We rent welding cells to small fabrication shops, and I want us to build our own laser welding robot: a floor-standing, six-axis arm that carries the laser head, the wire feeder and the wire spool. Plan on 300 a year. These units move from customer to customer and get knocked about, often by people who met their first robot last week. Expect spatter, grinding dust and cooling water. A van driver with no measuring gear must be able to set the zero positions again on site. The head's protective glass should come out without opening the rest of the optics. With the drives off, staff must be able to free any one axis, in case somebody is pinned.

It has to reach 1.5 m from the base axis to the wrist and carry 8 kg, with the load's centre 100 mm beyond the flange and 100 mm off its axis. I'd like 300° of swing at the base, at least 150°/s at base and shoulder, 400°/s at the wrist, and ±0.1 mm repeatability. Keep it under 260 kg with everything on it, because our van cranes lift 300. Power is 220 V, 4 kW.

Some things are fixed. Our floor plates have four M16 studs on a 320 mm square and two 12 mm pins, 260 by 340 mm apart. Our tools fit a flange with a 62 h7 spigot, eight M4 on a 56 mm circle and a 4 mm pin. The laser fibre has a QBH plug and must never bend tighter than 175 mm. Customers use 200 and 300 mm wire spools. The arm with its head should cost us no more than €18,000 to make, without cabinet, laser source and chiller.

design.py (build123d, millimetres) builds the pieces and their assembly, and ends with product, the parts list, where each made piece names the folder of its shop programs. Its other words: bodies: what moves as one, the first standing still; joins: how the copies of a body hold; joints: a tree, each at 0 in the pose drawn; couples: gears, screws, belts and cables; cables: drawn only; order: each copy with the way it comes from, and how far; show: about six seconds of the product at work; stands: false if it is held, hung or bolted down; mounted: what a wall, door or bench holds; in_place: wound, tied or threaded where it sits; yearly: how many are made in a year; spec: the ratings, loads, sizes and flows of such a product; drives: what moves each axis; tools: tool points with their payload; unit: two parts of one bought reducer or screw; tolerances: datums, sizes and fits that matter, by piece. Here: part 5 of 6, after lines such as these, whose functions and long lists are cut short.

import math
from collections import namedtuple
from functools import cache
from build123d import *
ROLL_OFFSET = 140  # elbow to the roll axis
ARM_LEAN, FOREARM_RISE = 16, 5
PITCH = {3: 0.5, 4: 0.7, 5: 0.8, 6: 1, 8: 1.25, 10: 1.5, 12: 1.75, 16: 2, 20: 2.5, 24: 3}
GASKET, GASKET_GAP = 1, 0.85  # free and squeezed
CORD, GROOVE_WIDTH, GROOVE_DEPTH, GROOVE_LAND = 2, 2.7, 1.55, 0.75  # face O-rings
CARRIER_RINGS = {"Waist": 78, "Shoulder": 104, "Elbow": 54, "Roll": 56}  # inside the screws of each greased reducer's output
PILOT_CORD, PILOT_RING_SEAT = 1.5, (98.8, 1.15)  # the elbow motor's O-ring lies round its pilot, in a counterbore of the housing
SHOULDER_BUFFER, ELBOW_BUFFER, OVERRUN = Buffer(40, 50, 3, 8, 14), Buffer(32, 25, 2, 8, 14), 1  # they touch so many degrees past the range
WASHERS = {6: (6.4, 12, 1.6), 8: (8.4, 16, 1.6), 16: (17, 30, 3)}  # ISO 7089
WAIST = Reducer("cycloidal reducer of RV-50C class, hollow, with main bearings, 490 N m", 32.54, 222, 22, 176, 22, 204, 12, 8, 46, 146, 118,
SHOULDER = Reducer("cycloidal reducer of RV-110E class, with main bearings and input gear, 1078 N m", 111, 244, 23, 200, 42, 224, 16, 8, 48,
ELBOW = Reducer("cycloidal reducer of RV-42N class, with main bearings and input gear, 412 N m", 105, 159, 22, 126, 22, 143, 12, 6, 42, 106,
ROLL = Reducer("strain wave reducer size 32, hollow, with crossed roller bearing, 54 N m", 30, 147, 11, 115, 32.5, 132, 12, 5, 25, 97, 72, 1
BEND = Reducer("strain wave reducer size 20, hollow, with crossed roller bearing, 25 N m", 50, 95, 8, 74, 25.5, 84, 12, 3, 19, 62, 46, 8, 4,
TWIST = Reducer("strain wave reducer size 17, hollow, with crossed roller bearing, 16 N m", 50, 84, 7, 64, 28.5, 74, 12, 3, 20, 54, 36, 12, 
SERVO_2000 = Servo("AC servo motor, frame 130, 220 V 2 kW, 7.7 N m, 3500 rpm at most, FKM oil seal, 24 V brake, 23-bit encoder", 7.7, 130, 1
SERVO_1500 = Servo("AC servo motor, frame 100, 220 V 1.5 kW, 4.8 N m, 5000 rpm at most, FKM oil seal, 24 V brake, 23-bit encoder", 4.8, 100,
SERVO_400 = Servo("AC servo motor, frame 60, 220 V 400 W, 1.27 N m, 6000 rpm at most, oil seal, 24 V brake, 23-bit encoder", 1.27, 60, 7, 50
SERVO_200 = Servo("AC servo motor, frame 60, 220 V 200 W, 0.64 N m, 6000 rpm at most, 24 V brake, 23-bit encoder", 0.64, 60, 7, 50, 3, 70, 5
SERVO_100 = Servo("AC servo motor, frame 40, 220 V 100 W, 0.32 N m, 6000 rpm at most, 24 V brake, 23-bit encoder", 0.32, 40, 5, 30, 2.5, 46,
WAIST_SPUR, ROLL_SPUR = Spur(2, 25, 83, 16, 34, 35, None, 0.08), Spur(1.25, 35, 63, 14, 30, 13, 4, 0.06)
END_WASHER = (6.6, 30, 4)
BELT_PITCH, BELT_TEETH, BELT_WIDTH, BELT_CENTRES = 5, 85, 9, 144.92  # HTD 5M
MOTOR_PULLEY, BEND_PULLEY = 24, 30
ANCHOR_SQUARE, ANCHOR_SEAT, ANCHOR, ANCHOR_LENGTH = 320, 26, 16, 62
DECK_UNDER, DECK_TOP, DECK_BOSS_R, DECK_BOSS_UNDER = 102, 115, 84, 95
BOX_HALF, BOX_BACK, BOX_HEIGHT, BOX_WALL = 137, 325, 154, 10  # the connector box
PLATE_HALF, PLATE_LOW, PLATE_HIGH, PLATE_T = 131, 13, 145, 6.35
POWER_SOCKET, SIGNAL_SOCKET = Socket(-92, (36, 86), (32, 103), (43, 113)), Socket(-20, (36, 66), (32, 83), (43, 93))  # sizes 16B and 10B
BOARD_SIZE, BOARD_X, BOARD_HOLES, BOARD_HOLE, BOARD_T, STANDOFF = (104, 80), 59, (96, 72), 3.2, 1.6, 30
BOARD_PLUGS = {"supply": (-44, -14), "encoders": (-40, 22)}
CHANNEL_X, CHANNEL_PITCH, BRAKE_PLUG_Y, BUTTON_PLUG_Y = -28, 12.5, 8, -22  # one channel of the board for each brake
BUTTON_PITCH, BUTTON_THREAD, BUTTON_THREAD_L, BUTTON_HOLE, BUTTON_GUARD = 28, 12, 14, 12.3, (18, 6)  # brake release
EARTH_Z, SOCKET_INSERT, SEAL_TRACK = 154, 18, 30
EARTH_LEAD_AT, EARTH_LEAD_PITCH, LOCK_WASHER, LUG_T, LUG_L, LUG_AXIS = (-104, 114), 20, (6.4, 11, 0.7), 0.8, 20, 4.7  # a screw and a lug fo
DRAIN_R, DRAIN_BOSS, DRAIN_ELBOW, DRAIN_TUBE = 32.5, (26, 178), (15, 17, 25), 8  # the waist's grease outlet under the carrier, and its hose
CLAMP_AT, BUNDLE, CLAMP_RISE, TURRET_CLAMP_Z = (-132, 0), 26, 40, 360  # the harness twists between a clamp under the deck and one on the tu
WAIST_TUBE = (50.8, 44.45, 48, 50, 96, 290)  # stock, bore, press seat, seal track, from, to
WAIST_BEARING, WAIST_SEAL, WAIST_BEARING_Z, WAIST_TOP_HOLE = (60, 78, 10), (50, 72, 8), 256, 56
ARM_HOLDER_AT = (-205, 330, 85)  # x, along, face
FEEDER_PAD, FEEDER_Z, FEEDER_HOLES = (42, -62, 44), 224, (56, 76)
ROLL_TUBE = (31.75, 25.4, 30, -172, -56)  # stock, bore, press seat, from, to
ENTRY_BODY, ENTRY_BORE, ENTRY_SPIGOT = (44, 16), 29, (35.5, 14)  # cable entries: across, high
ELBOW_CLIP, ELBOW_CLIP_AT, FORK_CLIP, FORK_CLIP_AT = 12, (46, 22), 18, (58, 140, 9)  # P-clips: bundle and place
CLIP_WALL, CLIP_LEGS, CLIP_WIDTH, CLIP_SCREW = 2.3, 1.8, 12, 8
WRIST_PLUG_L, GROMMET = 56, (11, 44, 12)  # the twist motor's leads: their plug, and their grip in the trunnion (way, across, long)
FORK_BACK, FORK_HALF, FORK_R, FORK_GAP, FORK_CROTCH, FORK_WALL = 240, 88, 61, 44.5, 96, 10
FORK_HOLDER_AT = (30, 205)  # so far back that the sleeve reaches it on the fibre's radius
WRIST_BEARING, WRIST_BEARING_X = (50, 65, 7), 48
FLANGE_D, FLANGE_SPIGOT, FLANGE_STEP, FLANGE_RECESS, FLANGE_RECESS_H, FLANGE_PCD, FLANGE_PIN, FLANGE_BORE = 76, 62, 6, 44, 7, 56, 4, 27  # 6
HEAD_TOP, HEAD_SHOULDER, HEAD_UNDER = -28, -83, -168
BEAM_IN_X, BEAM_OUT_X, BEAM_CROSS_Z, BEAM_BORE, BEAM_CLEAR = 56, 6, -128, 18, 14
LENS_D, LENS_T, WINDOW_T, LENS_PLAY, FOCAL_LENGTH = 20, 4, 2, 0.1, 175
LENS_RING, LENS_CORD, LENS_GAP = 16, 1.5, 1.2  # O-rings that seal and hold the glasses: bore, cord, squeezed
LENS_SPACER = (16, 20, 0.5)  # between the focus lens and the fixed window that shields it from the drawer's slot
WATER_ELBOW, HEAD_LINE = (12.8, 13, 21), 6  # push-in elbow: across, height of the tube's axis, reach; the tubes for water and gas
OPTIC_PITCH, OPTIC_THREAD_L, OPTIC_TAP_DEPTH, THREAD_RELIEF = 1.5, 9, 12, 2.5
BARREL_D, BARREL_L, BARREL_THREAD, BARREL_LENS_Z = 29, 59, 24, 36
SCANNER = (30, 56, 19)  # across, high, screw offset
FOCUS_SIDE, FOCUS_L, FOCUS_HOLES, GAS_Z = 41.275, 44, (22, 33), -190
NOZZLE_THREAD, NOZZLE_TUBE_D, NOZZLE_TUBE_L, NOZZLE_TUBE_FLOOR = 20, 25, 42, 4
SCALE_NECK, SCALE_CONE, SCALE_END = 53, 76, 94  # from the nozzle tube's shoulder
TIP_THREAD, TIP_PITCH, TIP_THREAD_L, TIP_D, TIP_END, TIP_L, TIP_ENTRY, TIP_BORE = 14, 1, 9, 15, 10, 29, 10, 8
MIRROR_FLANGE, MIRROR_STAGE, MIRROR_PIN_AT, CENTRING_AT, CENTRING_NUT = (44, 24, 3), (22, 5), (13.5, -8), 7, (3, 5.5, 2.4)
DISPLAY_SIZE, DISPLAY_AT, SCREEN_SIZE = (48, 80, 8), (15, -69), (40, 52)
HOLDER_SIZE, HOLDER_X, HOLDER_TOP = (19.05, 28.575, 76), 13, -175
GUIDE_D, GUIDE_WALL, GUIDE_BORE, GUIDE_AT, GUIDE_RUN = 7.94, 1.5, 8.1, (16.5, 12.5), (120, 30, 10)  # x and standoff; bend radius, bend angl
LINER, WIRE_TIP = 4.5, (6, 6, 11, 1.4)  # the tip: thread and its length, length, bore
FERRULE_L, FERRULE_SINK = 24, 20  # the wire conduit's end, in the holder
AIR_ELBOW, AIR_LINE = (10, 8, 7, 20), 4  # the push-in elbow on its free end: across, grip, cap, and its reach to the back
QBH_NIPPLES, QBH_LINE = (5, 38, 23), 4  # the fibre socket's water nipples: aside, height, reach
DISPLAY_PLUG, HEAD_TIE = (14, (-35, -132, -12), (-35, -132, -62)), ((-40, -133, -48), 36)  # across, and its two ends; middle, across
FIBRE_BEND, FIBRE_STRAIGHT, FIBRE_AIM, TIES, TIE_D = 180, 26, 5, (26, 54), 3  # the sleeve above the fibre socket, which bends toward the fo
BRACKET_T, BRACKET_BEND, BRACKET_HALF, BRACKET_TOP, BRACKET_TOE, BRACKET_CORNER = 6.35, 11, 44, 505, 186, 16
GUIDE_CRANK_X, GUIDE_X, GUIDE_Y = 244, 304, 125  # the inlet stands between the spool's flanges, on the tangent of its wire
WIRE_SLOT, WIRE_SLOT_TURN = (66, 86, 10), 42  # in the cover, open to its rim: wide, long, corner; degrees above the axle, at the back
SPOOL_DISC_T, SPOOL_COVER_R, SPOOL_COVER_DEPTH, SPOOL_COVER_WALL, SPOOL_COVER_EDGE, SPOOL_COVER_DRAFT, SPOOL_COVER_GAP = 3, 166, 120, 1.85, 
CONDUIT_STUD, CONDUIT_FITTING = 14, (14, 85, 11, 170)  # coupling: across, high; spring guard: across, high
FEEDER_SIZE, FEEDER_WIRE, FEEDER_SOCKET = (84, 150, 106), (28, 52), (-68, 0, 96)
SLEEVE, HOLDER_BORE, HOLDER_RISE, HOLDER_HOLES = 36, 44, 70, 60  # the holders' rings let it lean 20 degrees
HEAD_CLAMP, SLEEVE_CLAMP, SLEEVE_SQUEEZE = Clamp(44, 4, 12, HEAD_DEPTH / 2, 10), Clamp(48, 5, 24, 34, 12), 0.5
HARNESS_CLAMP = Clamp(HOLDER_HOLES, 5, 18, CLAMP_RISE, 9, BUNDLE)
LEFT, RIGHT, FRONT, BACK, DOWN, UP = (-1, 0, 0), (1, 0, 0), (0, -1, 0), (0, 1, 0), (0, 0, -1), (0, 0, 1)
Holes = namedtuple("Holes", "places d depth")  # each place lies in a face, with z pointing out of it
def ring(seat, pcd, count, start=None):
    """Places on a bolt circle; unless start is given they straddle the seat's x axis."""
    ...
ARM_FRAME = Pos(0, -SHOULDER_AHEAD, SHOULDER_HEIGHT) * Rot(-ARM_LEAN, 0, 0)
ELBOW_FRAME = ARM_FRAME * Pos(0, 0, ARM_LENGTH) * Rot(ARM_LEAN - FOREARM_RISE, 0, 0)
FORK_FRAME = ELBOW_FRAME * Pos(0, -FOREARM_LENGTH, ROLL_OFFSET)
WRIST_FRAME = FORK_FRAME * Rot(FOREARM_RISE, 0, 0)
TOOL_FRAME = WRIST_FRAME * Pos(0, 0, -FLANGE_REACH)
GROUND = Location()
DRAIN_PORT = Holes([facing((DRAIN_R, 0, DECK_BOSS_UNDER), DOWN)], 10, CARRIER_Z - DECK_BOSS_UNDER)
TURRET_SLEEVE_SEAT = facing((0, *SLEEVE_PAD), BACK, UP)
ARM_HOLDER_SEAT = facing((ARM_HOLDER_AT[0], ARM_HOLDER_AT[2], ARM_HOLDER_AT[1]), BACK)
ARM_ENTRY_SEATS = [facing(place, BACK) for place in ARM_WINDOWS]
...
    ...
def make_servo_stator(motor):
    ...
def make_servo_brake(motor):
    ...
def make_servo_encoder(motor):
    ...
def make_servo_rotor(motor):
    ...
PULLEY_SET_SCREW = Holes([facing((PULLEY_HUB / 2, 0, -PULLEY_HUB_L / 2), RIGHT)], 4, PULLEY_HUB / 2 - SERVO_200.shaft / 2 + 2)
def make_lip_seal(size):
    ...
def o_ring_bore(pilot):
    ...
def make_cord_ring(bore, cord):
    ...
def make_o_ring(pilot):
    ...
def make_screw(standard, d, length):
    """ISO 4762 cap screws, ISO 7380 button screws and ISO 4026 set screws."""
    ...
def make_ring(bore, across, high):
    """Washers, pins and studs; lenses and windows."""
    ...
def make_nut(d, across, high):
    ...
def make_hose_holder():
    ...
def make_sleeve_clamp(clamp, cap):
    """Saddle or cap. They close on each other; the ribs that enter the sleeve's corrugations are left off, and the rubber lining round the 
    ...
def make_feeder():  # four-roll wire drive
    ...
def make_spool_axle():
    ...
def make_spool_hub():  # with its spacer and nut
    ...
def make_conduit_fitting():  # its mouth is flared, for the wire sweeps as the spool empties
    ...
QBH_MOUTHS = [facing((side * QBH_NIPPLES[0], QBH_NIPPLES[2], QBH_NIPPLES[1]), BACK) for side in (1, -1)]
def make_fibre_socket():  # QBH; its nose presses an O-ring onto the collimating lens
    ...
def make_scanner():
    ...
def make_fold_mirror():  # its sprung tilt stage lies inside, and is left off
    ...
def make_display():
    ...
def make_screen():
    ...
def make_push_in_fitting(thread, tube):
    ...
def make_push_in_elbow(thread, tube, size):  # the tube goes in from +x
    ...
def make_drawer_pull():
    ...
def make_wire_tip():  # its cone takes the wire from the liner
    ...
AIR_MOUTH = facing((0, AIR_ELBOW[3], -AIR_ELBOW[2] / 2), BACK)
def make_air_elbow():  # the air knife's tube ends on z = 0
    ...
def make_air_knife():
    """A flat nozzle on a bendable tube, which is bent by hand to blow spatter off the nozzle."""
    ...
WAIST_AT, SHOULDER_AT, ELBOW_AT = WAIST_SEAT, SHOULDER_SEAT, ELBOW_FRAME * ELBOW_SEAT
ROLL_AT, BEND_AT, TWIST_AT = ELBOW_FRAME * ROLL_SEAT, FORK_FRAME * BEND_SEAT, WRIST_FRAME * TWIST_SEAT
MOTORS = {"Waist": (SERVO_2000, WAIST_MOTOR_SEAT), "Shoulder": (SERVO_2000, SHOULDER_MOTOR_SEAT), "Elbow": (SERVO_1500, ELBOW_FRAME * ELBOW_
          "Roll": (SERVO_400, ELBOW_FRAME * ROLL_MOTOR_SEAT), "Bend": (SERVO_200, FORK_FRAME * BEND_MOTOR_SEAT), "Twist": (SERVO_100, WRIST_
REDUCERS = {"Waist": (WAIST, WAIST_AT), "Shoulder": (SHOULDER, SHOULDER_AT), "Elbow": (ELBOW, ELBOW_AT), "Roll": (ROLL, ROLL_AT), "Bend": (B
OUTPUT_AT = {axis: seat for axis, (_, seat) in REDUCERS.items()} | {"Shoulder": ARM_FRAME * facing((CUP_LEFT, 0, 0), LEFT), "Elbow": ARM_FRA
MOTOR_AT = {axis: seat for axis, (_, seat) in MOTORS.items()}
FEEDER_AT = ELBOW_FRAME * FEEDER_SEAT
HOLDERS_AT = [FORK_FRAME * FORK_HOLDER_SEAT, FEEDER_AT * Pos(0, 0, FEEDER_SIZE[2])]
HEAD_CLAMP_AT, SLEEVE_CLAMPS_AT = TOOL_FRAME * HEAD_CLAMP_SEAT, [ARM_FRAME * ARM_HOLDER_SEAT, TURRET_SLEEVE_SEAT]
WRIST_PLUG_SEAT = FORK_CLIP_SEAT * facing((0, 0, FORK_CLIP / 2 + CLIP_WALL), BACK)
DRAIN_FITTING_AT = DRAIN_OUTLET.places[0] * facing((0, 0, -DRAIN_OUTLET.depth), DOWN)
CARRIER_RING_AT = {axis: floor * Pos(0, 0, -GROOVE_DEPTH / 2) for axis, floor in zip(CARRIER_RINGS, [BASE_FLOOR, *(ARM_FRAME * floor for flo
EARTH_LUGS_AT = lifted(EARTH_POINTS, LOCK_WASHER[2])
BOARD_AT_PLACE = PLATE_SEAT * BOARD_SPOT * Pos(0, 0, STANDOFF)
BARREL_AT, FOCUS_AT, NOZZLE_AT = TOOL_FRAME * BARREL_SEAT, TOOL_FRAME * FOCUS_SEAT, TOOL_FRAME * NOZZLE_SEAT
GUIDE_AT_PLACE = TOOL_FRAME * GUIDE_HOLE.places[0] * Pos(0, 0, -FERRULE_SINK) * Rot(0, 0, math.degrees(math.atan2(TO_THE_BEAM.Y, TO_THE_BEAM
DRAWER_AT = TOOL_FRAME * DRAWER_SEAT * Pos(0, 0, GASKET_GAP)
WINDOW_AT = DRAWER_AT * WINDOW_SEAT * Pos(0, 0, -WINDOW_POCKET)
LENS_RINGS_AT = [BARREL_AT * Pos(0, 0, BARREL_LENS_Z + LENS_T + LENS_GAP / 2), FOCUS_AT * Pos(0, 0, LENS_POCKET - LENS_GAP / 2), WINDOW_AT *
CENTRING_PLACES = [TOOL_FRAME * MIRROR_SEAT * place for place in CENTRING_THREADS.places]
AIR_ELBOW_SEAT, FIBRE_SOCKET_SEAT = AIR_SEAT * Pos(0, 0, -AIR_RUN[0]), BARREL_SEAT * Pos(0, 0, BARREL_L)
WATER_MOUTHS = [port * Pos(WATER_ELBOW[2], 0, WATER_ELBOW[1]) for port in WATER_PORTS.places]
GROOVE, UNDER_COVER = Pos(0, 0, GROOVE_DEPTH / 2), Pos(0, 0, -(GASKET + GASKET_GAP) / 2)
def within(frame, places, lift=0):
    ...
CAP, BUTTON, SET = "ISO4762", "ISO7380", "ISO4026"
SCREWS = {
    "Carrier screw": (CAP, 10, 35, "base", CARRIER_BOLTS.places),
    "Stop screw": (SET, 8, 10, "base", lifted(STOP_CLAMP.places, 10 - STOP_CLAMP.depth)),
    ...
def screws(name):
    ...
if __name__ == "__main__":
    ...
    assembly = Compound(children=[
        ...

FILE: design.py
        WAIST_AT * Rot(0, 0, 90) * make_reducer_input(WAIST),  # Waist reducer input-1
        SHOULDER_AT * make_reducer_case(SHOULDER),  # Shoulder reducer case-1
        OUTPUT_AT["Shoulder"] * make_reducer_output(SHOULDER),  # Shoulder reducer output-1
        SHOULDER_AT * make_reducer_input(SHOULDER),  # Shoulder reducer input-1
        ELBOW_AT * make_reducer_case(ELBOW),  # Elbow reducer case-1
        OUTPUT_AT["Elbow"] * make_reducer_output(ELBOW),  # Elbow reducer output-1
        ELBOW_AT * make_reducer_input(ELBOW),  # Elbow reducer input-1
        ROLL_AT * make_reducer_case(ROLL),  # Roll reducer case-1
        OUTPUT_AT["Roll"] * make_reducer_output(ROLL),  # Roll reducer output-1
        ROLL_AT * make_reducer_input(ROLL),  # Roll reducer input-1
        BEND_AT * make_reducer_case(BEND),  # Bend reducer case-1
        OUTPUT_AT["Bend"] * make_reducer_output(BEND),  # Bend reducer output-1
        BEND_AT * make_reducer_input(BEND),  # Bend reducer input-1
        TWIST_AT * make_reducer_case(TWIST),  # Twist reducer case-1
        OUTPUT_AT["Twist"] * make_reducer_output(TWIST),  # Twist reducer output-1
        TWIST_AT * Rot(0, 0, 90) * make_reducer_input(TWIST),  # Twist reducer input-1
        # motors
        MOTOR_AT["Waist"] * make_servo_stator(SERVO_2000),  # Waist motor stator-1
        MOTOR_AT["Waist"] * make_servo_rotor(SERVO_2000),  # Waist motor rotor-1
        MOTOR_AT["Waist"] * make_servo_brake(SERVO_2000),  # Waist motor brake-1
        MOTOR_AT["Waist"] * make_servo_encoder(SERVO_2000),  # Waist motor encoder-1
        MOTOR_AT["Waist"] * seal_seat(SERVO_2000) * make_lip_seal(SERVO_2000.seal),  # Waist motor seal-1
        MOTOR_AT["Shoulder"] * make_servo_stator(SERVO_2000),  # Shoulder motor stator-1
        MOTOR_AT["Shoulder"] * make_servo_rotor(SERVO_2000),  # Shoulder motor rotor-1
        MOTOR_AT["Shoulder"] * make_servo_brake(SERVO_2000),  # Shoulder motor brake-1
        MOTOR_AT["Shoulder"] * make_servo_encoder(SERVO_2000),  # Shoulder motor encoder-1
        MOTOR_AT["Shoulder"] * seal_seat(SERVO_2000) * make_lip_seal(SERVO_2000.seal),  # Shoulder motor seal-1
        MOTOR_AT["Elbow"] * make_servo_stator(SERVO_1500),  # Elbow motor stator-1
        MOTOR_AT["Elbow"] * make_servo_rotor(SERVO_1500),  # Elbow motor rotor-1
        MOTOR_AT["Elbow"] * make_servo_brake(SERVO_1500),  # Elbow motor brake-1
        MOTOR_AT["Elbow"] * make_servo_encoder(SERVO_1500),  # Elbow motor encoder-1
        MOTOR_AT["Elbow"] * seal_seat(SERVO_1500) * make_lip_seal(SERVO_1500.seal),  # Elbow motor seal-1
        MOTOR_AT["Roll"] * make_servo_stator(SERVO_400),  # Roll motor stator-1
        MOTOR_AT["Roll"] * make_servo_rotor(SERVO_400),  # Roll motor rotor-1
        MOTOR_AT["Roll"] * make_servo_brake(SERVO_400),  # Roll motor brake-1
        MOTOR_AT["Roll"] * make_servo_encoder(SERVO_400),  # Roll motor encoder-1
        MOTOR_AT["Bend"] * make_servo_stator(SERVO_200),  # Bend motor stator-1
        MOTOR_AT["Bend"] * make_servo_rotor(SERVO_200),  # Bend motor rotor-1
        MOTOR_AT["Bend"] * make_servo_brake(SERVO_200),  # Bend motor brake-1
        MOTOR_AT["Bend"] * make_servo_encoder(SERVO_200),  # Bend motor encoder-1
        MOTOR_AT["Twist"] * make_servo_stator(SERVO_100),  # Twist motor stator-1
        MOTOR_AT["Twist"] * make_servo_rotor(SERVO_100),  # Twist motor rotor-1
        MOTOR_AT["Twist"] * make_servo_brake(SERVO_100),  # Twist motor brake-1
        MOTOR_AT["Twist"] * make_servo_encoder(SERVO_100),  # Twist motor encoder-1
        # O-rings
        WAIST_AT * GROOVE * make_o_ring(WAIST.body),  # Waist O-ring-1
        SHOULDER_AT * GROOVE * make_o_ring(SHOULDER.body),  # Shoulder O-ring-1
        ELBOW_AT * GROOVE * make_o_ring(ELBOW.body),  # Elbow O-ring-1
        *[MOTOR_AT[axis] * GROOVE * make_o_ring(SERVO_2000.pilot) for axis in ("Waist", "Shoulder")],  # Main motor O-ring
        MOTOR_AT["Elbow"] * Pos(0, 0, -PILOT_RING_SEAT[1] / 2) * make_cord_ring(SERVO_1500.pilot, PILOT_CORD),  # Elbow motor O-ring-1
        ROLL_AT * GROOVE * make_o_ring(ROLL.body),  # Roll O-ring-1
        MOTOR_AT["Roll"] * GROOVE * make_o_ring(SERVO_400.pilot),  # Roll motor O-ring-1
        CARRIER_RING_AT["Waist"] * make_o_ring(CARRIER_RINGS["Waist"]),  # Waist carrier O-ring-1
        CARRIER_RING_AT["Shoulder"] * make_o_ring(CARRIER_RINGS["Shoulder"]),  # Shoulder carrier O-ring-1
        CARRIER_RING_AT["Elbow"] * make_o_ring(CARRIER_RINGS["Elbow"]),  # Elbow carrier O-ring-1
        CARRIER_RING_AT["Roll"] * make_o_ring(CARRIER_RINGS["Roll"]),  # Roll carrier O-ring-1
        *[place * make_cord_ring(LENS_RING, LENS_CORD) for place in LENS_RINGS_AT],  # Lens O-ring
        # laser head
        TOOL_FRAME * FLANGE_PIN_HOLE.places[0] * Pos(0, 0, -6) * make_ring(0, FLANGE_PIN, 12),  # Flange pin-1

        TOOL_FRAME * make_head_adapter(),  # Head adapter-1
        TOOL_FRAME * make_head_plate(),  # Head plate-1
        TOOL_FRAME * make_head_body(),  # Head body-1
        *[place * make_ring(0, HEAD_DOWELS.d, 16) for place in within(TOOL_FRAME, ADAPTER_DOWELS.places + HEAD_DOWELS.places, -8)],  # Head dowel
        *[place * make_ring(0, FOCUS_DOWELS.d, 12) for place in within(TOOL_FRAME, FOCUS_DOWELS.places, -6.5)],  # Focus dowel
        *[place * make_push_in_elbow(WATER_PORTS.d, HEAD_LINE, WATER_ELBOW) for place in within(TOOL_FRAME, WATER_PORTS.places)],  # Water elbow
        TOOL_FRAME * WATER_PLUG.places[0] * Pos(0, 0, -0.3) * make_screw(SET, 5, 5),  # Water plug-1
        BARREL_AT * make_collimator_barrel(),  # Collimator barrel-1
        BARREL_AT * Pos(0, 0, BARREL_LENS_Z) * make_ring(0, LENS_D, LENS_T),  # Collimating lens-1
        TOOL_FRAME * FIBRE_SOCKET_SEAT * make_fibre_socket(),  # Fibre socket-1
        TOOL_FRAME * SCANNER_SEAT * make_scanner(),  # Scanner-1
        TOOL_FRAME * MIRROR_SEAT * make_fold_mirror(),  # Fold mirror-1
        TOOL_FRAME * MIRROR_DOWEL.places[0] * Pos(0, 0, -5) * make_ring(0, MIRROR_DOWEL.d, 8),  # Mirror dowel-1
        *[place * make_nut(*CENTRING_NUT) for place in CENTRING_PLACES],  # Centring nut
        TOOL_FRAME * DISPLAY_SEAT * make_display(),  # Display-1
        TOOL_FRAME * DISPLAY_SEAT * make_screen(),  # Screen-1
        TOOL_FRAME * make_focus_block(),  # Focus block-1
        FOCUS_AT * make_ring(0, LENS_D, LENS_T),  # Focus lens-1
        FOCUS_AT * Pos(0, 0, LENS_T) * make_ring(*LENS_SPACER),  # Lens spacer-1
        DRAWER_AT * UNDER_COVER * make_drawer_gasket(),  # Drawer gasket-1
        DRAWER_AT * make_window_drawer(),  # Window drawer-1
        DRAWER_AT * PULL_THREAD.places[0] * make_drawer_pull(),  # Drawer pull-1
        *[place * make_ring(0, LENS_D, WINDOW_T) for place in (WINDOW_AT, FOCUS_AT * Pos(0, 0, SHIELD_Z))],  # Window
        WINDOW_AT * Pos(0, 0, WINDOW_T + LENS_GAP) * make_slide_ring(),  # Slide ring-1
        TOOL_FRAME * GAS_PORT.places[0] * make_push_in_fitting(GAS_PORT.d, HEAD_LINE),  # Gas fitting-1
        NOZZLE_AT * make_nozzle_tube(),  # Nozzle tube-1
        NOZZLE_AT * make_graduated_tube(),  # Graduated tube-1
        NOZZLE_AT * Pos(0, 0, SCALE_END) * make_nozzle(),  # Nozzle-1
        TOOL_FRAME * make_guide_holder(),  # Guide holder-1
        GUIDE_AT_PLACE * make_wire_guide(),  # Wire guide-1
        GUIDE_AT_PLACE * GUIDE_END * make_wire_tip(),  # Wire tip-1
        GUIDE_AT_PLACE * make_ring(LINER, GUIDE_D, FERRULE_L),  # Conduit ferrule-1
        TOOL_FRAME * AIR_SEAT * make_air_knife(),  # Air knife-1
        TOOL_FRAME * AIR_ELBOW_SEAT * make_air_elbow(),  # Air elbow-1
        # wire supply and hose package
        GROUND * make_spool_bracket(),  # Spool bracket-1
        GROUND * make_guide_arm(),  # Guide arm-1
        SPOOL_SEAT * make_spool_disc(),  # Spool disc-1
        HUB_SEAT * make_spool_axle(),  # Spool axle-1
        HUB_SEAT * make_spool_hub(),  # Spool hub-1
        HUB_SEAT * Rot(0, 0, WIRE_SLOT_TURN - 90) * make_spool_cover(),  # Spool cover-1
        HUB_SEAT * Pos(0, 0, SPOOL_COVER_DEPTH) * make_ring(*WASHERS[6]),  # Spool cover washer-1
        CONDUIT_THREAD.places[0] * make_conduit_fitting(),  # Conduit fitting-1
        CONDUIT_THREAD.places[0] * Pos(0, 0, -BRACKET_T - 6) * make_nut(12, 18, 6),  # Conduit nut-1
        FEEDER_AT * make_feeder(),  # Wire feeder-1
        *[place * make_hose_holder() for place in HOLDERS_AT],  # Hose holder
        HEAD_CLAMP_AT * make_sleeve_clamp(HEAD_CLAMP, False),  # Head clamp saddle-1
        HEAD_CLAMP_AT * make_sleeve_clamp(HEAD_CLAMP, True),  # Head clamp cap-1
        *[place * make_sleeve_clamp(SLEEVE_CLAMP, False) for place in SLEEVE_CLAMPS_AT],  # Sleeve clamp saddle
        *[place * make_sleeve_clamp(SLEEVE_CLAMP, True) for place in SLEEVE_CLAMPS_AT],  # Sleeve clamp cap
        # screws
        *screws("Carrier screw"),  # Carrier screw
        *screws("Stop screw"),  # Stop screw
        *screws("Earth screw"),  # Earth screw
        *screws("Earth lead screw"),  # Earth lead screw
        *screws("Arm earth screw"),  # Arm earth screw
        *screws("Harness clamp screw"),  # Harness clamp screw
        *screws("Turret clamp screw"),  # Turret clamp screw
        *screws("Arm entry screw"),  # Arm entry screw
        *screws("Cover entry screw"),  # Cover entry screw
        *screws("Elbow clip screw"),  # Elbow clip screw
        *screws("Fork clip screw"),  # Fork clip screw
        *screws("Plate screw"),  # Plate screw
        *screws("Socket screw"),  # Socket screw
        *screws("Board screw"),  # Board screw
        *screws("Waist case screw"),  # Waist case screw
        *screws("Waist gear screw"),  # Waist gear screw
        *screws("Waist pinion screw"),  # Waist pinion screw
        *screws("Waist motor screw"),  # Waist motor screw
        *screws("Shoulder case screw"),  # Shoulder case screw
        *screws("Shoulder motor screw"),  # Shoulder motor screw
        *screws("Shoulder gear screw"),  # Shoulder gear screw
        *screws("Index screw"),  # Index screw
        *screws("Arm foot screw"),  # Arm foot screw
        *screws("Arm head screw"),  # Arm head screw
        *screws("Elbow case screw"),  # Elbow case screw
        *screws("Elbow motor screw"),  # Elbow motor screw
        *screws("Elbow gear screw"),  # Elbow gear screw
        *screws("Roll case screw"),  # Roll case screw
        *screws("Roll gear screw"),  # Roll gear screw
        *screws("Roll pinion screw"),  # Roll pinion screw
        *screws("Roll motor screw"),  # Roll motor screw
        *screws("Elbow cover screw"),  # Elbow cover screw
        *screws("Feeder screw"),  # Feeder screw
        *screws("Tube screw"),  # Tube screw
        *screws("Fork screw"),  # Fork screw
        *screws("Bend case screw"),  # Bend case screw
        *screws("Bend pulley screw"),  # Bend pulley screw
        *screws("Motor pulley screw"),  # Motor pulley screw
        *screws("Bend motor screw"),  # Bend motor screw
        *screws("Motor plate screw"),  # Motor plate screw
        *screws("Bearing cap screw"),  # Bearing cap screw
        *screws("Left cover screw"),  # Left cover screw
        *screws("Right cover screw"),  # Right cover screw
        *screws("Wrist screw"),  # Wrist screw
        *screws("Trunnion screw"),  # Trunnion screw
        *screws("Twist case screw"),  # Twist case screw
        *screws("Twist hub screw"),  # Twist hub screw
        *screws("Twist motor screw"),  # Twist motor screw
        *screws("Twist cap screw"),  # Twist cap screw
        *screws("Flange screw"),  # Flange screw
        *screws("Adapter screw"),  # Adapter screw
        *screws("Head plate screw"),  # Head plate screw
        *screws("Head screw"),  # Head screw
        *screws("Scanner screw"),  # Scanner screw
        *screws("Mirror screw"),  # Mirror screw
        *screws("Centring screw"),  # Centring screw
        *screws("Scale screw"),  # Scale screw
        *screws("Display screw"),  # Display screw
        *screws("Focus screw"),  # Focus screw
        *screws("Drawer screw"),  # Drawer screw
        *screws("Guide holder screw"),  # Guide holder screw
        *screws("Guide screw"),  # Guide screw
        *screws("Ferrule screw"),  # Ferrule screw
        *screws("Air knife screw"),  # Air knife screw
        *screws("Bracket screw"),  # Bracket screw
        *screws("Spool screw"),  # Spool screw
        *screws("Spool cover screw"),  # Spool cover screw
        *screws("Fork holder screw"),  # Fork holder screw
        *screws("Feeder holder screw"),  # Feeder holder screw
        *screws("Head clamp screw"),  # Head clamp screw
        *screws("Arm holder screw"),  # Arm holder screw
        *screws("Turret holder screw"),  # Turret holder screw
    ])


# ================================================================ cables
def spot(frame, point=(0, 0, 0)):
    return [round(v, 2) for v in (frame * Pos(*point)).position]


def way(frame, direction=UP, length=1):
    return [round(v * length, 4) for v in ((frame * Pos(*direction)).position - frame.position).normalized()]


FRAMES = {"base": GROUND, "turret": GROUND, "lower arm": ARM_FRAME, "elbow": ELBOW_FRAME, "forearm": FORK_FRAME, "wrist": WRIST_FRAME, "tool": TOOL_FRAME}


def route(stations, offset=(0, 0)):
    """Points of a cable that keeps its place (offset) in a bundle; each station is (body, point, direction) in that body's frame."""
    through, across, before = [], None, None
    for body, point, direction in stations:
        along = Vector(way(FRAMES[body], direction))
        if across is None:
            across = Plane((0, 0, 0), z_dir=along).x_dir if abs(along.X) > 0.01 else Vector(RIGHT)
        elif before.cross(along).length > 1e-3:
            across = across.rotate(Axis((0, 0, 0), before.cross(along)), before.get_angle(along))
        place, before = Vector(spot(FRAMES[body], point)) + across * offset[0] + along.cross(across) * offset[1], along
        through.append([body, [round(v, 2) for v in place], list(along)])
    return through


def cable(d, through, finish="black rubber"):
    return {"d": d, "finish": finish, "through": through}


EARTH = "green and yellow plastic"
INSERT_Y = BOX_BACK + GASKET_GAP + PLATE_T - SOCKET_INSERT
# the harness lies in a loop under the deck, which lets the connector plate come out by 250
SERVICE_LOOP = [("base", (-50, 215, 48), (0.45, -1, -0.25)), ("base", (30, 152, 32), (1, -0.2, 0)), ("base", (92, 100, 32), FRONT), ("base", (42, 54, 32), LEFT), ("base", (-70, 64, 38), (-1, 0, 0.1)),
                ("base", (*CLAMP_AT, DECK_UNDER - CLAMP_RISE), FRONT), ("base", (-76, -56, 40), (1, 0, -0.15)), ("base", (-16, -24, 44), (0.6, 0.6, 0.5))]
UP_THE_WAIST = [("base", (0, 0, WAIST_TUBE[4]), UP), ("base", (0, 0, WAIST_TUBE[5]), UP), ("turret", (0, 0, TURRET_CLAMP_Z + 8), UP)]


def laid(bundle, offset, loop=SERVICE_LOOP):
    """A cable's points from the connector box onward."""
    return route([bundle[0], *loop[::-1]], offset)[:0:-1] + route(bundle, offset)


def behind(socket, k, out=0):
    """Where the k-th axis's cable leaves a socket's insert."""
    return socket.x, INSERT_Y - out, PLATE_MID + (k - 2.5) * socket.cut[1] / 7.5


def through_entry(body, seat, inward=True):
    """Stations at both ends of a cable entry."""
    ends = [(body, spot(seat, (0, 0, z)), way(seat, DOWN if inward else UP)) for z in (ENTRY_BODY[1], -ENTRY_SPIGOT[1])]
    return ends if inward else ends[::-1]


def through_clip(body, seat, bundle):
    return body, spot(seat, (0, 0, bundle / 2 + CLIP_WALL)), way(seat, FRONT if body == "elbow" else BACK)


# the free loops at shoulder and elbow are as long as the ends of their ranges need
SHOULDER_LOOP = [("turret", (-44, 14, 398), (-0.88, 0.45, -0.08)), ("turret", (-92, 50, 388), (-0.55, 0.83, 0)), ("turret", (-116, 125, 396), (-0.3, 0.95, 0)), ("turret", (-182, 230, 400), (-1, 0.1, 0)), ("turret", (-236, 125, 438), (-0.05, -0.95, 0.3)),
                 *through_entry("lower arm", ARM_ENTRY_SEATS[0])]
UP_THE_ARM = [("lower arm", (-226, 0, 135), UP), ("lower arm", (-200, 0, 470), UP), *through_entry("lower arm", ARM_ENTRY_SEATS[1], False)]
ELBOW_LOOP = [("lower arm", (-192, 200, 570), (0, 0.8, 0.6)), ("elbow", (-140, 268, -15), (0.65, 0.3, 0.7)), ("elbow", (-30, 235, 105), (0.45, -0.7, 0.55))]
THROUGH_THE_ROLL = [("elbow", (0, ROLL_TUBE[4], ROLL_OFFSET), FRONT), ("elbow", (0, ROLL_TUBE[3], ROLL_OFFSET), FRONT), ("forearm", (0, FORK_BACK + 30, 0), FRONT)]
TO_THE_ELBOW = UP_THE_WAIST + SHOULDER_LOOP + UP_THE_ARM + ELBOW_LOOP
TO_THE_ROLL = TO_THE_ELBOW + through_entry("elbow", ELBOW_FACE * Pos(0, 0, GASKET_GAP) * COVER_ENTRY_SEAT)
OVER_THE_COVER = [("elbow", (6, 135, 110), (0.1, -1, 0.1)), through_clip("elbow", ELBOW_FACE * Pos(0, 0, GASKET_GAP) * COVER_CLIP_SEAT, ELBOW_CLIP)]
DOWN_THE_PRONG = [("forearm", (24, 204, 3), (0.7, -0.7, 0.05)), ("forearm", (50, 188, 7), (0.87, -0.5, 0.05)), ("forearm", spot(WRIST_PLUG_SEAT, (0, 0, -WRIST_PLUG_L / 2)), FRONT)]
# the twist motor's own leads: from their plug, a turn round the bend axis that winds and unwinds like a clock spring, then through the trunnion's grommet
ROUND_THE_TRUNNION = [("forearm", spot(WRIST_PLUG_SEAT, (0, 0, WRIST_PLUG_L / 2)), FRONT), ("forearm", (69, 0, 40), FRONT), ("forearm", (72, -39, 0), DOWN), ("wrist", (80, 2, -36), (0.2, 1, 0)),
                      ("wrist", (88, 30, -8), (0.1, 0, 1)), ("wrist", (82, 8, 8), (-0.7, -0.65, -0.3)), ("wrist", (58, 0, 0), LEFT), ("wrist", (43, 0, 0), LEFT)]
Core = namedtuple("Core", "d offset last")  # its place in the bundle, and its own last stations
# the motor's body, the bundle that leads there, the stations where its own cables run together, and those beyond a plug
Branch = namedtuple("Branch", "body bundle pair power encoder earth tail", defaults=[[]])
HARNESS = {
    "Waist": Branch("turret", UP_THE_WAIST, [], Core(9, (8.4, -0.1), [("turret", (78, 14, 428), RIGHT), ("turret", (160, 62, 432), BACK)]),
                    Core(5, (7.8, 6.9), [("turret", (45, 22, 465), (0.7, 0, 0.7)), ("turret", (105, 66, 493), BACK)]), (9.6, -6)),
    "Shoulder": Branch("turret", UP_THE_WAIST, [], Core(9, (3.4, -7.7), [("turret", (56, -6, 408), RIGHT), ("turret", (112, -8, 408), (1, -0.2, 0)), ("turret", (150, -62, 382), (0.1, -0.7, -0.7)), ("turret", (147, -118, 334), FRONT)]),
                       Core(5, (-3.4, -9.9), [("turret", (52, -17, 416), RIGHT), ("turret", (125, -16, 420), (1, -0.2, 0)), ("turret", (168, -70, 395), (0.15, -0.6, -0.8)), ("turret", (188, -128, 366), (0.7, -0.7, 0))]), None),
    "Elbow": Branch("elbow", TO_THE_ELBOW, OVER_THE_COVER, Core(7, (-0.1, 9.4), [("elbow", (132, 36, 96), (0.15, -1, -0.2))]), Core(5, (-6.1, -3.7), [("elbow", (174, 30, 72), (0.3, -1, -0.4))]), None),
    "Roll": Branch("elbow", TO_THE_ROLL, [], Core(5, (-8.4, 6.2), [("elbow", (-14, 16, 168), UP), ("elbow", (-38, 18, 197), LEFT)]),
                   Core(5, (1.4, -0.8), [("elbow", (-8, 30, 170), UP), ("elbow", (-36, 42, 196), (-1, 0.3, 0))]), (-5, 8.1)),
    "Bend": Branch("forearm", TO_THE_ROLL + THROUGH_THE_ROLL, [], Core(5, (-3.6, 4.4), []), Core(5, (-7.5, 1.2), []), (-10.5, -1.3)),
    "Twist": Branch("wrist", TO_THE_ROLL + THROUGH_THE_ROLL, DOWN_THE_PRONG, Core(5, (2.6, 4), []), Core(4, (-3.2, -0.1), []), (-2.1, -3.7), ROUND_THE_TRUNNION),
}


def runs(branch, d, head, side, end, finish="black rubber"):
    """A cable to a motor; where its branch has a plug, it is two."""
    pair, tail = route(branch.pair, side), route(branch.tail, side)
    return [cable(d, through, finish) for through in ([head + pair, tail + end] if tail else [head + pair + end])]


def motor_cables():
    for k, (axis, branch) in enumerate(HARNESS.items()):
        motor, seat = MOTORS[axis]
        sides = (-branch.encoder.d / 2, branch.power.d / 2)
        for core, side, socket, lead in zip((branch.power, branch.encoder), sides, SOCKETS, lead_places(motor)):
            head = route([("base", behind(socket, k, out), FRONT) for out in (0, 20)]) + laid(branch.bundle, core.offset)
            yield from runs(branch, core.d, head, (side, 0), route(core.last) + [[branch.body, spot(seat * lead), way(seat * lead, DOWN)]])


def board_leads():
    def plug(x, y):
        return "base", spot(BOARD_AT_PLACE, (x, y, BOARD_T + 9)), BACK

    for d, name, k in ((5, "supply", 1), (3, "encoders", 4)):
        x, _, z = behind(SIGNAL_SOCKET, k)
        end = plug(*BOARD_PLUGS[name])
        yield cable(d, route([("base", (x + 10, INSERT_Y, z), FRONT), ("base", (x + 2, 280, z), FRONT), ("base", ((x + end[1][0]) / 2, 260, end[1][2]), RIGHT), end]))
    for k, button in enumerate(within(PLATE_SEAT, BUTTON_SPOTS, -BUTTON_THREAD_L - 9)):
        brake, release = (plug(CHANNEL_X + k * CHANNEL_PITCH, y) for y in (BRAKE_PLUG_Y, BUTTON_PLUG_Y))
        x, y, z = behind(POWER_SOCKET, k, 20)  # here the brake's pair leaves the motor's cable
        yield cable(3, route([("base", (x + 4, y, z), (1, 0.2, 0)), ("base", (-45, 262, 104 + 3 * k), (0.8, -0.6, 0)), ("base", (brake[1][0] - 24, 252, 96 + 3 * k), (1, 0, -0.2)), brake]))
        x, y, z = spot(button)
        yield cable(2.5, route([("base", (x, y, z), FRONT), ("base", (x + 3 * (k % 2) - 3, y - 8, z - 12), DOWN), ("base", (release[1][0], y - 10, 40), (0, -0.3, -1)), ("base", (release[1][0], 283, 27), FRONT),
                                ("base", (release[1][0], 268, 43), UP), release]))


def earth_leads():
    """From the power socket to the base, and from a lug each to the lower arm and to a motor on each other link."""
    inlet, *lugs, arm_lug = (spot(place, (0, LUG_L, LUG_AXIS)) for place in EARTH_LUGS_AT)
    yield cable(4, route([("base", (POWER_SOCKET.x - 10, INSERT_Y, PLATE_MID - 38), FRONT), ("base", (-75, 276, 18), RIGHT), ("base", (-30, 254, 16), FRONT), ("base", (-72, 226, 18), LEFT),
                          ("base", (inlet[0], inlet[1], 60), UP), ("base", inlet, UP)]), EARTH)
    starts = (route([("base", lug, DOWN)]) for lug in lugs)
    yield cable(2.5, next(starts) + laid(UP_THE_WAIST + SHOULDER_LOOP, (-9.5, -5.6), SERVICE_LOOP[1:]) + [["lower arm", arm_lug, way(EARTH_LUGS_AT[-1], FRONT)]], EARTH)
    for axis, branch in HARNESS.items():
        if branch.earth:
            lead = MOTORS[axis][1] * lead_places(MOTORS[axis][0])[0]
            end = route(branch.power.last, (branch.power.d / 2 + 1.3, 0)) + [[branch.body, spot(lead), way(lead, DOWN)]]
            yield from runs(branch, 2.5, next(starts) + laid(branch.bundle, branch.earth, SERVICE_LOOP[1:]), (0.6, 3.6), end, EARTH)


def through_clamp(body, seat, direction):
    """Stations at both ends of a clamp of the sleeve."""
    return [(body, spot(seat * Pos(0, 0, SLEEVE_CLAMP.rise) * Pos(0, end * SLEEVE_CLAMP.long / 2)), way(seat, direction)) for end in (-direction[1], direction[1])]


def tie(centre, across):
    loop = ring(Pos(*centre), across + TIE_D, 4, 90)
    return cable(TIE_D, route([("tool", spot(place), direction) for place, direction in zip([*loop, loop[0]], (LEFT, FRONT, RIGHT, BACK, LEFT))]), "white plastic")


# The sleeve's slack loops. Behind the elbow lie 1400: 1150 span the lowered elbow, and roll and bend draw 190 through the holders.
# Behind the shoulder lie 1500, of which its forward end takes 1150; the waist draws 1000 from the floor, where the rest lies loose
SLEEVE_ELBOW_LOOP = [("elbow", (0, 280, 380), (-0.05, 1, -0.2)), ("elbow", (-100, 520, 130), (-0.45, -0.1, -0.9)), ("lower arm", (-200, 370, 675), (-0.15, -0.7, -0.65)), ("lower arm", (-210, 190, 510), (0.05, -0.65, -0.75))]
SLEEVE_SHOULDER_LOOP = [("turret", (-53, 21, 539), (0.96, 0.1, -0.25)), ("turret", (55, 55, 536), (0.85, 0.5, 0.17)), ("turret", (120, 352, 580), (-0.53, 0.83, 0.18)), ("turret", (-83, 450, 563), (-0.92, -0.08, -0.38)),
                        ("turret", (-203, 337, 380), (0.17, -0.61, -0.78))]
COIL_R, COIL_Y = 195, 850
SLEEVE_COIL = [("turret", (207, 405, 184), (0.05, 0.92, -0.38)), ("base", (COIL_R, COIL_Y, 75), (0, 1, -0.12)), ("base", (0, COIL_Y + COIL_R, 40), (-1, 0, -0.1)), ("base", (-COIL_R, COIL_Y, SLEEVE / 2), FRONT),
               ("base", (0, COIL_Y - COIL_R, SLEEVE / 2), RIGHT), ("base", (COIL_R, COIL_Y, SLEEVE / 2), BACK), ("base", (COIL_R - 40, COIL_Y + 300, SLEEVE / 2), BACK)]


def process_lines():
    fitting_top = CONDUIT_THREAD.places[0].position.Z + CONDUIT_FITTING[3]
    feeder_y, (wire_x, wire_z), holder_z = FEEDER_SEAT.position.Y, FEEDER_WIRE, FORK_HOLDER_SEAT.position.Z + HOLDER_RISE
    bend_from = SOCKET_TOP + FIBRE_STRAIGHT
    bend_end = FORK_FRAME.inverse() * TOOL_FRAME * Pos(BEAM_IN_X, BEAM_Y, bend_from) * Rot(0, 0, FIBRE_AIM) * Pos(0, FIBRE_BEND, FIBRE_BEND)
    # the sleeve holds the fibre, cooling water, gas, air, the head's signals and the feeder's lead; its pull and twist end in the head's clamp, short of the fibre socket
    yield cable(SLEEVE, route([*[("tool", (BEAM_IN_X, BEAM_Y, z), UP) for z in (SOCKET_TOP, bend_from)], ("forearm", spot(bend_end), way(bend_end, BACK)),
                               ("forearm", (*FORK_HOLDER_AT, holder_z), BACK), ("elbow", (0, feeder_y, FEEDER_Z + FEEDER_SIZE[2] + HOLDER_RISE), BACK),
                               *SLEEVE_ELBOW_LOOP, *through_clamp("lower arm", ARM_HOLDER_SEAT, BACK), *SLEEVE_SHOULDER_LOOP, *through_clamp("turret", TURRET_SLEEVE_SEAT, BACK), *SLEEVE_COIL]))
    for z in TIES:
        yield tie((BEAM_IN_X, BEAM_Y + (z - FIBRE_STRAIGHT) ** 2 / (2 * FIBRE_BEND), SOCKET_TOP + z), SLEEVE)
    yield cable(10, route([("turret", (GUIDE_X, GUIDE_Y, fitting_top), UP), ("turret", (359, 245, 934), (0.4, 0.9, 0.05)), ("turret", (364, 445, 876), (-0.2, 0.92, -0.32)), ("turret", (245, 615, 855), (-0.9, 0.3, 0.05)),
                           ("lower arm", (56, 600, 710), (-0.35, -0.3, 0.9)), ("elbow", (38, 470, 175), (0, -0.5, 1)), ("elbow", (wire_x, feeder_y + FEEDER_SIZE[1] / 2, FEEDER_Z + wire_z), FRONT)]))
    yield cable(6, route([("elbow", (wire_x, feeder_y - FEEDER_SIZE[1] / 2, FEEDER_Z + wire_z), FRONT), ("forearm", (92, 470, 50), (0.1, -0.3, -1)), ("forearm", (95, 385, -60), FRONT),
                          ("forearm", (104, 295, 40), (0, -0.3, 1)), ("forearm", (80, 180, 99), FRONT), ("forearm", (79, 20, 88), (0, -1, -0.12)),
                          ("tool", (78, -84, 160), (-0.1, -0.7, -0.7)), ("tool", (56, -136, 90), (-0.55, -0.2, -0.8)), ("tool", (-34, -146, -40), (-0.15, 0, -1)), ("tool", (-16, -154, -128), (0.7, 0, -0.7)),
                          ("tool", (GUIDE_AT[0], HOLDER_BACK - GUIDE_AT[1], HOLDER_TOP - FERRULE_SINK + FERRULE_L), DOWN)]))
    liner = [(GUIDE_AT_PLACE, (0, 0, z), DOWN) for z in (FERRULE_L, -GUIDE_STRAIGHT)] + [(GUIDE_AT_PLACE * GUIDE_END, (0, 0, -z), UP) for z in (GUIDE_RUN[2], WIRE_TIP[1])]
    yield cable(LINER, [["tool", spot(frame, point), way(frame, direction)] for frame, point, direction in liner], "white plastic")
    plug = spot(FEEDER_SEAT, FEEDER_SOCKET)
    x, along, face = ARM_HOLDER_AT  # the feeder's lead leaves the sleeve where it is clamped, and crosses the elbow in a loop of its own
    yield cable(6, route([("lower arm", (x + 12, face + SLEEVE_CLAMP.rise, along + 20), (0.5, 0, 1)), ("lower arm", (-160, 190, 540), (0, 0.7, 0.7)), ("elbow", (-120, 300, 20), (0.3, 0.1, 0.95)),
                          ("elbow", (-75, 190, 310), (0.1, -0.7, 0.7)), ("elbow", (plug[0], plug[1] + 50, plug[2] + 50), FRONT), ("elbow", plug, DOWN)]))
    x, y, z = spot(DRAIN_PORT.places[0], (DRAIN_ELBOW[2], 0, DRAIN_ELBOW[1]))  # old grease from the waist
    yield cable(DRAIN_TUBE, route([("base", (x, y, z), RIGHT), ("base", spot(DRAIN_FITTING_AT, (0, 0, DRAIN_TUBE + 13)), RIGHT)]), "white plastic")
    branch = (BEAM_IN_X - 12, BEAM_Y + 10, 88)
    yield cable(HEAD_LINE, route([("tool", branch, (-0.7, -0.2, -0.65)), ("tool", (-38, -122, -8), (-0.3, 0, -1)), ("tool", (-58, BEAM_Y, -150), DOWN), ("tool", (BEAM_OUT_X - FOCUS_SIDE / 2 - 19, BEAM_Y, GAS_Z), RIGHT)]))  # gas
    yield cable(6, route([("tool", branch, (-0.8, -0.3, -0.4)), ("tool", (BEAM_OUT_X, BEAM_Y, HEAD_TOP + SCANNER[1]), DOWN)]))  # scanner
    yield cable(5, route([("tool", branch, (-0.5, -0.5, -0.7)), ("tool", (-8, -136, 34), (-0.7, -0.1, -0.7)), *[("tool", end, DOWN) for end in DISPLAY_PLUG[1:]],
                          ("tool", (DISPLAY_AT[0] - DISPLAY_SIZE[0] / 2, HEAD_FRONT - 4, -90), RIGHT)]))  # display
    yield cable(DISPLAY_PLUG[0], route([("tool", end, DOWN) for end in DISPLAY_PLUG[1:]]), "black plastic")  # its in-line plug, tied to the gas tube and the wire conduit
    yield tie(*HEAD_TIE)
    for side, mouth, nipple in zip((1, -1), WATER_MOUTHS, within(FIBRE_SOCKET_SEAT, QBH_MOUTHS)):  # cooling water to the head and to the fibre socket, and back
        yield cable(HEAD_LINE, route([("tool", (BEAM_IN_X + 12, BEAM_Y + 3 + 8 * side, 72), (0.6, 0, -1)), ("tool", (BEAM_IN_X + 31, BEAM_Y + 3 + 8 * side, 24), DOWN), ("tool", spot(mouth, (45, 0, 0)), DOWN), ("tool", spot(mouth), DOWN)]), "white plastic")
        x, y, z = spot(nipple)
        yield cable(QBH_LINE, route([("tool", (x, BEAM_Y + 15, 54), (0, 1, -0.2)), ("tool", (x, y + 27, z + 15), DOWN), *[("tool", (x, y + out, z), FRONT) for out in (12, 0)]]), "white plastic")
    x, y, z = spot(AIR_ELBOW_SEAT * AIR_MOUTH)  # air, behind the drawer's way
    yield cable(AIR_LINE, route([("tool", (BEAM_IN_X + 11, BEAM_Y + 12, 66), (0.7, 0.3, -0.65)), ("tool", (88, -88, 24), DOWN), ("tool", (86, -80, -40), DOWN), ("tool", (85, -80, -150), (-0.1, 0, -1)), ("tool", (x + 2, y + 26, z + 32), (-0.15, -0.2, -1)),
                                 ("tool", (x, y, z), FRONT)]), "white plastic")


# ================================================================ product
def copies(name, count=None):
    return [f"{name}-{k + 1}" for k in range(count or len(SCREWS[name][4]))]


def one(*names):
    return [f"{name}-1" for name in names]


def threads(*patterns, male=False, pitch=None):
    return [{"male": male, "d": holes.d, "pitch": pitch or PITCH[holes.d], "from": spot(place), "to": spot(place, (0, 0, -holes.depth))} for holes in patterns for place in holes.places]


def stud(d, length, pitch=None, z=0):
    return threads(Holes([Pos(0, 0, z)], d, length), male=True, pitch=pitch)


def made(name, material, finish, **more):
    return {name: {"folder": name.lower().replace(" ", "_"), "material": material, "finish": finish, **more}}


def bought(name, sold_as, material, finish, grams, **more):
    return {name: {"bought": sold_as, "material": material, "finish": finish, "grams": grams, **more}}


BLUE, BLACK, GREY = "#0a7fe0 paint", "black paint", "#8e9093 paint"
A356, BAR, GEAR_STEEL, SHEET, PLATE_STEEL = "aluminium A356", "aluminium 6061-T6", "case-hardening steel 16MnCr5", "mild steel S235", "structural steel S355"

def drive_pieces():
    pieces = {}
    for axis, (unit, _) in REDUCERS.items():
        name, (motor, _) = f"{unit.name}, {unit.ratio:g} to 1", MOTORS[axis]
        pieces |= bought(f"{axis} reducer case", name, "alloy steel", BLUE if axis in ("Shoulder", "Elbow", "Roll") else "grey steel", unit.grams[0])
        pieces |= bought(f"{axis} reducer output", name, "bearing steel", "bright steel", unit.grams[1], threads=threads(output_threads(unit)))
        pieces |= bought(f"{axis} reducer input", name, "alloy steel", "bright steel", unit.grams[2], **({"threads": threads(input_threads(unit))} if unit.bore else {}))
        pieces |= bought(f"{axis} motor stator", motor.name, "aluminium", BLACK, motor.grams[0])
        pieces |= bought(f"{axis} motor rotor", motor.name, "steel", "bright steel", motor.grams[1], threads=threads(shaft_thread(motor)))
        pieces |= bought(f"{axis} motor brake", motor.name, "steel", BLACK, motor.grams[2])
        pieces |= bought(f"{axis} motor encoder", motor.name, "aluminium", BLACK, motor.grams[3])
        if motor.seal:
            pieces |= bought(f"{axis} motor seal", motor.name, "rubber FKM", "black rubber", 9)
    return pieces


def fixed_parts(axis):
    return one(f"{axis} motor stator", f"{axis} motor brake", f"{axis} motor encoder", *([f"{axis} motor seal"] if MOTORS[axis][0].seal else []))


def motor_unit(axis):
    return fixed_parts(axis) + one(f"{axis} motor rotor")


def reducer_unit(axis):
    return one(f"{axis} reducer case", f"{axis} reducer output", f"{axis} reducer input")


def put(names, frame=GROUND, direction=UP, travel=60):
    return {"put": [names] if isinstance(names, str) else names, "from": way(frame, direction), "travel": travel}


def fit(name, travel=0):
    """The step that drives a set of screws."""
    _, d, length, _, places = SCREWS[name]
    return put(copies(name), places[0], UP, travel or length + d)


def group(name, *steps):
    return {"group": name, "steps": list(steps)}


def first(names):
    return {"put": [names] if isinstance(names, str) else names}


def hinge(name, on, moves, frame, direction=UP, span=None, **more):
    return {"name": name, "type": "hinge", "on": on, "moves": moves, "at": spot(frame), "axis": way(frame, direction), **({"range": list(span)} if span else {}), **more}


def drive(axis, ratio, efficiency, limit, peak, speed):
    """Rated torque at the joint: what motor and gearing give, or the reducer bears."""
    return {"joint": axis.lower(), "by": one(f"{axis} motor stator", f"{axis} motor rotor"), "rated": min(limit, math.floor(MOTORS[axis][0].torque * ratio * efficiency)), "peak": peak, "speed": speed, "brake": True}


WAIST_STAGE, ROLL_STAGE, BELT_STAGE = WAIST_SPUR.wheel / WAIST_SPUR.pinion, ROLL_SPUR.wheel / ROLL_SPUR.pinion, BEND_PULLEY / MOTOR_PULLEY
ELBOW_DOWN, BEND_DOWN = ARM_LEAN - FOREARM_RISE, 90 + FOREARM_RISE
ARM_WASHERS = copies("Arm washer", SHOULDER.out_bolts + ELBOW.out_bolts)
BODIES = {
    "base": one("Base", "Waist reducer output", "Waist carrier O-ring"),
    "turret": one("Turret", "Waist reducer case", "Waist O-ring", "Waist seal", "Waist bearing outer ring", "Lifting eye", "Index block", "Shoulder reducer case", "Shoulder O-ring", "Spool bracket", "Guide arm",
                  "Spool disc", "Spool axle", "Spool cover", "Spool cover washer", "Conduit fitting", "Conduit nut")
    + fixed_parts("Waist") + fixed_parts("Shoulder") + copies("Main motor O-ring", 2) + copies("Grease plug", 4) + copies("Index dowel", 2) + copies("Shoulder buffer", 2)
    + ["Harness clamp-2", "Harness clamp cap-2", "Sleeve clamp saddle-2", "Sleeve clamp cap-2"],
    "waist gear": one("Waist reducer input", "Waist gear", "Waist bearing inner ring"),
    "waist rotor": one("Waist motor rotor", "Waist pinion", "Waist pinion washer"),
    "shoulder rotor": one("Shoulder motor rotor", "Shoulder reducer input"),
    "spool": one("Spool hub"),
    "lower arm": one("Lower arm", "Shoulder reducer output", "Elbow reducer output", "Shoulder carrier O-ring", "Elbow carrier O-ring") + copies("Cable entry", 2)
    + ARM_WASHERS + ["Sleeve clamp saddle-1", "Sleeve clamp cap-1", "Grease plug-7", "Grease plug-8", "Earth lock washer-7", "Bonding lug-6"],
    "elbow": one("Elbow housing", "Elbow reducer case", "Elbow O-ring", "Elbow motor O-ring", "Roll reducer case", "Roll O-ring", "Roll motor O-ring", "Roll tube", "Elbow gasket", "Elbow cover", "Elbow clip", "Wire feeder")
    + fixed_parts("Elbow") + fixed_parts("Roll") + copies("Elbow buffer", 2) + ["Hose holder-2", "Cable entry-3", *(f"Grease plug-{k}" for k in (5, 6, 9, 10))],
    "elbow rotor": one("Elbow motor rotor", "Elbow reducer input"),
    "roll gear": one("Roll reducer input", "Roll gear"),
    "roll rotor": one("Roll motor rotor", "Roll pinion"),
    "forearm": one("Forearm tube", "Fork", "Fork dowel", "Roll reducer output", "Bend reducer case", "Motor plate", "Belt", "Bearing cap", "Wrist bearing outer ring", "Hose holder", "Fork clip",
                   "Wrist plug", "Roll seal", "Roll carrier O-ring")
    + fixed_parts("Bend") + copies("Fork washer", 4) + copies("Fork gasket", 2) + copies("Fork cover", 2),
    "bend pulley": one("Bend reducer input", "Bend pulley"),
    "bend rotor": one("Bend motor rotor", "Motor pulley"),
    "wrist": one("Wrist body", "Bend reducer output", "Trunnion", "Wrist bearing inner ring", "Trunnion grommet", "Twist reducer case", "Twist gasket", "Twist cap") + fixed_parts("Twist"),
    "twist rotor": one("Twist motor rotor", "Twist hub", "Twist reducer input"),
    "tool": one("Tool flange", "Twist reducer output", "Flange pin", "Head adapter", "Head plate", "Head body", "Collimator barrel", "Collimating lens", "Fibre socket", "Scanner", "Fold mirror", "Display", "Screen",
                "Focus block", "Focus lens", "Lens spacer", "Gas fitting", "Nozzle tube", "Nozzle", "Guide holder", "Wire guide", "Conduit ferrule", "Air knife", "Water plug",
                "Window drawer", "Drawer gasket", "Wire tip", "Air elbow", "Graduated tube", "Slide ring", "Mirror dowel", "Head clamp saddle", "Head clamp cap", "Drawer pull")
    + copies("Window", 2) + copies("Water elbow", 2) + copies("Lens O-ring", 3) + copies("Head dowel", 4) + copies("Focus dowel", 2) + copies("Centring nut", 2),
}
WAIST_BEARING_NAME = "thin section bearing {} x {} x {}, radial".format(*WAIST_BEARING)
WRIST_BEARING_NAME = "thin section bearing {} x {} x {}, radial, 2RS: sealed both sides and greased for life".format(*WRIST_BEARING)
BUFFER_NAME = "polyurethane stop buffer {0.d} x {0.long}, 95 Shore A, with steel strike plate, stud M{0.stud} x {0.stud_l}"
HARNESS_CLAMP_NAME = "two-part rubber-lined cable clamp for a {0.grips} mm bundle, {0.long} long, for two M{0.bolt} screws".format(HARNESS_CLAMP)
CLAMP_NAME = "two-part ribbed strain-relief clamp for 36 mm corrugated sleeve, {0.long} long, for two M{0.bolt} screws"
SPOOL_HUB_NAME, DISPLAY_NAME = "wire spool hub 50 mm with adjustable drag brake and nut", "touch display module 2.4 inch, 24 V 2 W, in its bezel"

product = {
    "name": "Six-axis laser welding robot, 1.5 m, 8 kg",
    "yearly": 300,
    "pieces": {
        **made("Base", "cast iron", BLUE), **made("Turret", "ductile iron", BLUE), **made("Lower arm", A356, BLUE), **made("Elbow housing", A356, BLUE), **made("Elbow cover", A356, BLUE),
        **made("Forearm tube", A356, BLUE), **made("Fork", A356, BLUE), **made("Fork cover", A356, BLUE), **made("Wrist body", A356, BLUE),
        **made("Waist gear", GEAR_STEEL, "ground steel"), **made("Waist pinion", GEAR_STEEL, "ground steel"), **made("Roll gear", GEAR_STEEL, "ground steel"), **made("Roll pinion", GEAR_STEEL, "ground steel"),
        **made("Waist tube", "steel C45", "blackened steel"), **made("Roll tube", "steel C45", "blackened steel"), **made("Trunnion", "steel C45", "blackened steel"), **made("Bearing cap", BAR, "aluminium"),
        **made("Twist hub", "steel C45", "blackened steel"), **made("Tool flange", "steel C45", "nickel"), **made("Twist cap", "acetal (POM)", "black plastic"),
        **made("Stop pin", PLATE_STEEL, "blackened steel"), **made("Index block", BAR, BLUE), **made("Connector plate", SHEET, BLUE), **made("Motor plate", SHEET, "zinc steel"),
        **made("Fork gasket", "rubber NBR", "black rubber"), **made("Elbow gasket", "rubber NBR", "black rubber"), **made("Plate gasket", "rubber NBR", "black rubber"), **made("Board", "FR4", "green"),
        **made("Twist gasket", "rubber NBR", "black rubber"), **made("Drawer gasket", "rubber NBR", "black rubber"), **made("Window drawer", BAR, "aluminium"),
        **made("Spool bracket", PLATE_STEEL, BLACK), **made("Guide arm", PLATE_STEEL, BLACK), **made("Spool disc", "acrylic", "clear"), **made("Spool cover", "PETG", "clear"),
        **made("Head adapter", BAR, "aluminium"), **made("Head plate", BAR, "aluminium"), **made("Head body", BAR, GREY), **made("Focus block", BAR, GREY), **made("Guide holder", BAR, "aluminium"),
        **made("Collimator barrel", BAR, "aluminium", threads=stud(BARREL_THREAD, OPTIC_THREAD_L, OPTIC_PITCH) + threads(Holes([Pos(0, 0, BARREL_L)], BARREL_THREAD, OPTIC_TAP_DEPTH), pitch=OPTIC_PITCH)),
        **made("Nozzle tube", BAR, "aluminium", threads=stud(NOZZLE_THREAD, OPTIC_THREAD_L, OPTIC_PITCH) + threads(SCALE_CLAMP)),
        **made("Graduated tube", "stainless steel 303", "stainless steel", threads=threads(TIP_THREADS, pitch=TIP_PITCH)), **made("Slide ring", "PTFE", "white plastic"),
        **made("Nozzle", "copper", "copper", threads=stud(TIP_THREAD, TIP_THREAD_L, TIP_PITCH)), **made("Wire guide", "stainless steel 304", "stainless steel", threads=threads(GUIDE_THREAD)),
        **drive_pieces(),
        **bought("Motor pulley", "timing pulley HTD 5M, 24 teeth, 9 mm belt, bore 14, keyway", "aluminium 6061", "aluminium", 40, threads=threads(PULLEY_SET_SCREW._replace(depth=4))),
        **bought("Bend pulley", "timing pulley HTD 5M, 30 teeth, 9 mm belt, without flanges, bored to order", "aluminium 6061", "aluminium", 35),
        **bought("Belt", f"timing belt round-tooth {BELT_PITCH} mm, {BELT_WIDTH} wide, endless, {BELT_PITCH * BELT_TEETH} long, {BELT_TEETH} teeth", "rubber", "black rubber", 15, flexible=True),
        **bought("Waist bearing outer ring", WAIST_BEARING_NAME, "bearing steel", "ground steel", 60), **bought("Waist bearing inner ring", WAIST_BEARING_NAME, "bearing steel", "ground steel", 43),
        **bought("Wrist bearing outer ring", WRIST_BEARING_NAME, "bearing steel", "ground steel", 31), **bought("Wrist bearing inner ring", WRIST_BEARING_NAME, "bearing steel", "ground steel", 21),
        **bought("Waist seal", "rotary shaft seal 50 x 72 x 8, type A, nbr", "rubber", "black rubber", 37), **bought("Roll seal", "rotary shaft seal 30 x 55 x 7, type A, nbr", "rubber", "black rubber", 24),
        **{name: {"bought": f"ORING {o_ring_bore(pilot)}x{CORD}", "material": "rubber NBR"} for name, pilot in (
            ("Waist O-ring", WAIST.body), ("Shoulder O-ring", SHOULDER.body), ("Elbow O-ring", ELBOW.body), ("Main motor O-ring", SERVO_2000.pilot), ("Roll O-ring", ROLL.body), ("Roll motor O-ring", SERVO_400.pilot),
            *((f"{axis} carrier O-ring", pilot) for axis, pilot in CARRIER_RINGS.items()))},
        "Lens O-ring": {"bought": f"ORING {LENS_RING}x{LENS_CORD}", "material": "rubber NBR"}, "Elbow motor O-ring": {"bought": f"ORING {SERVO_1500.pilot}x{PILOT_CORD}", "material": "rubber NBR"},
        **bought("Shoulder buffer", BUFFER_NAME.format(SHOULDER_BUFFER), "TPU", BLUE, 125, threads=stud(SHOULDER_BUFFER.stud, SHOULDER_BUFFER.stud_l)),
        **bought("Elbow buffer", BUFFER_NAME.format(ELBOW_BUFFER), "TPU", BLUE, 50, threads=stud(ELBOW_BUFFER.stud, ELBOW_BUFFER.stud_l)),
        **bought("Waist pinion washer", "shaft end washer {} x {} x {}, hardened".format(*END_WASHER), "steel", "blackened steel", 21),
        **bought("Arm washer", "heavy washer DIN7349 10.5 x 25 x 4, hardened, 300 HV", "steel", "blackened steel", 12.7),
        **bought("Drain elbow", "push-in elbow fitting M10 x 1, 8 mm tube, swivelling, for grease", "brass", "nickel", 24, threads=stud(10, 8, 1)),
        **bought("Drain fitting", "push-in fitting M10 x 1 taper, 8 mm tube, straight, for grease", "brass", "nickel", 18, threads=stud(10, 8, 1)),
        **bought("Grease plug", "taper screw plug DIN906 M10x1, steel, hexagon socket 5", "steel", "zinc steel", 4, threads=stud(10, 8, 1)),
        **bought("Lifting eye", "eye bolt DIN580 M12, 340 kg, steel C15E", "forged steel C15E", BLUE, 163, threads=stud(12, 20.5)),
        **bought("Anchor stud", "foundation stud M16, class 8.8, the length above the floor", "steel", "blackened steel", 95, threads=stud(ANCHOR, ANCHOR_LENGTH - 1)),
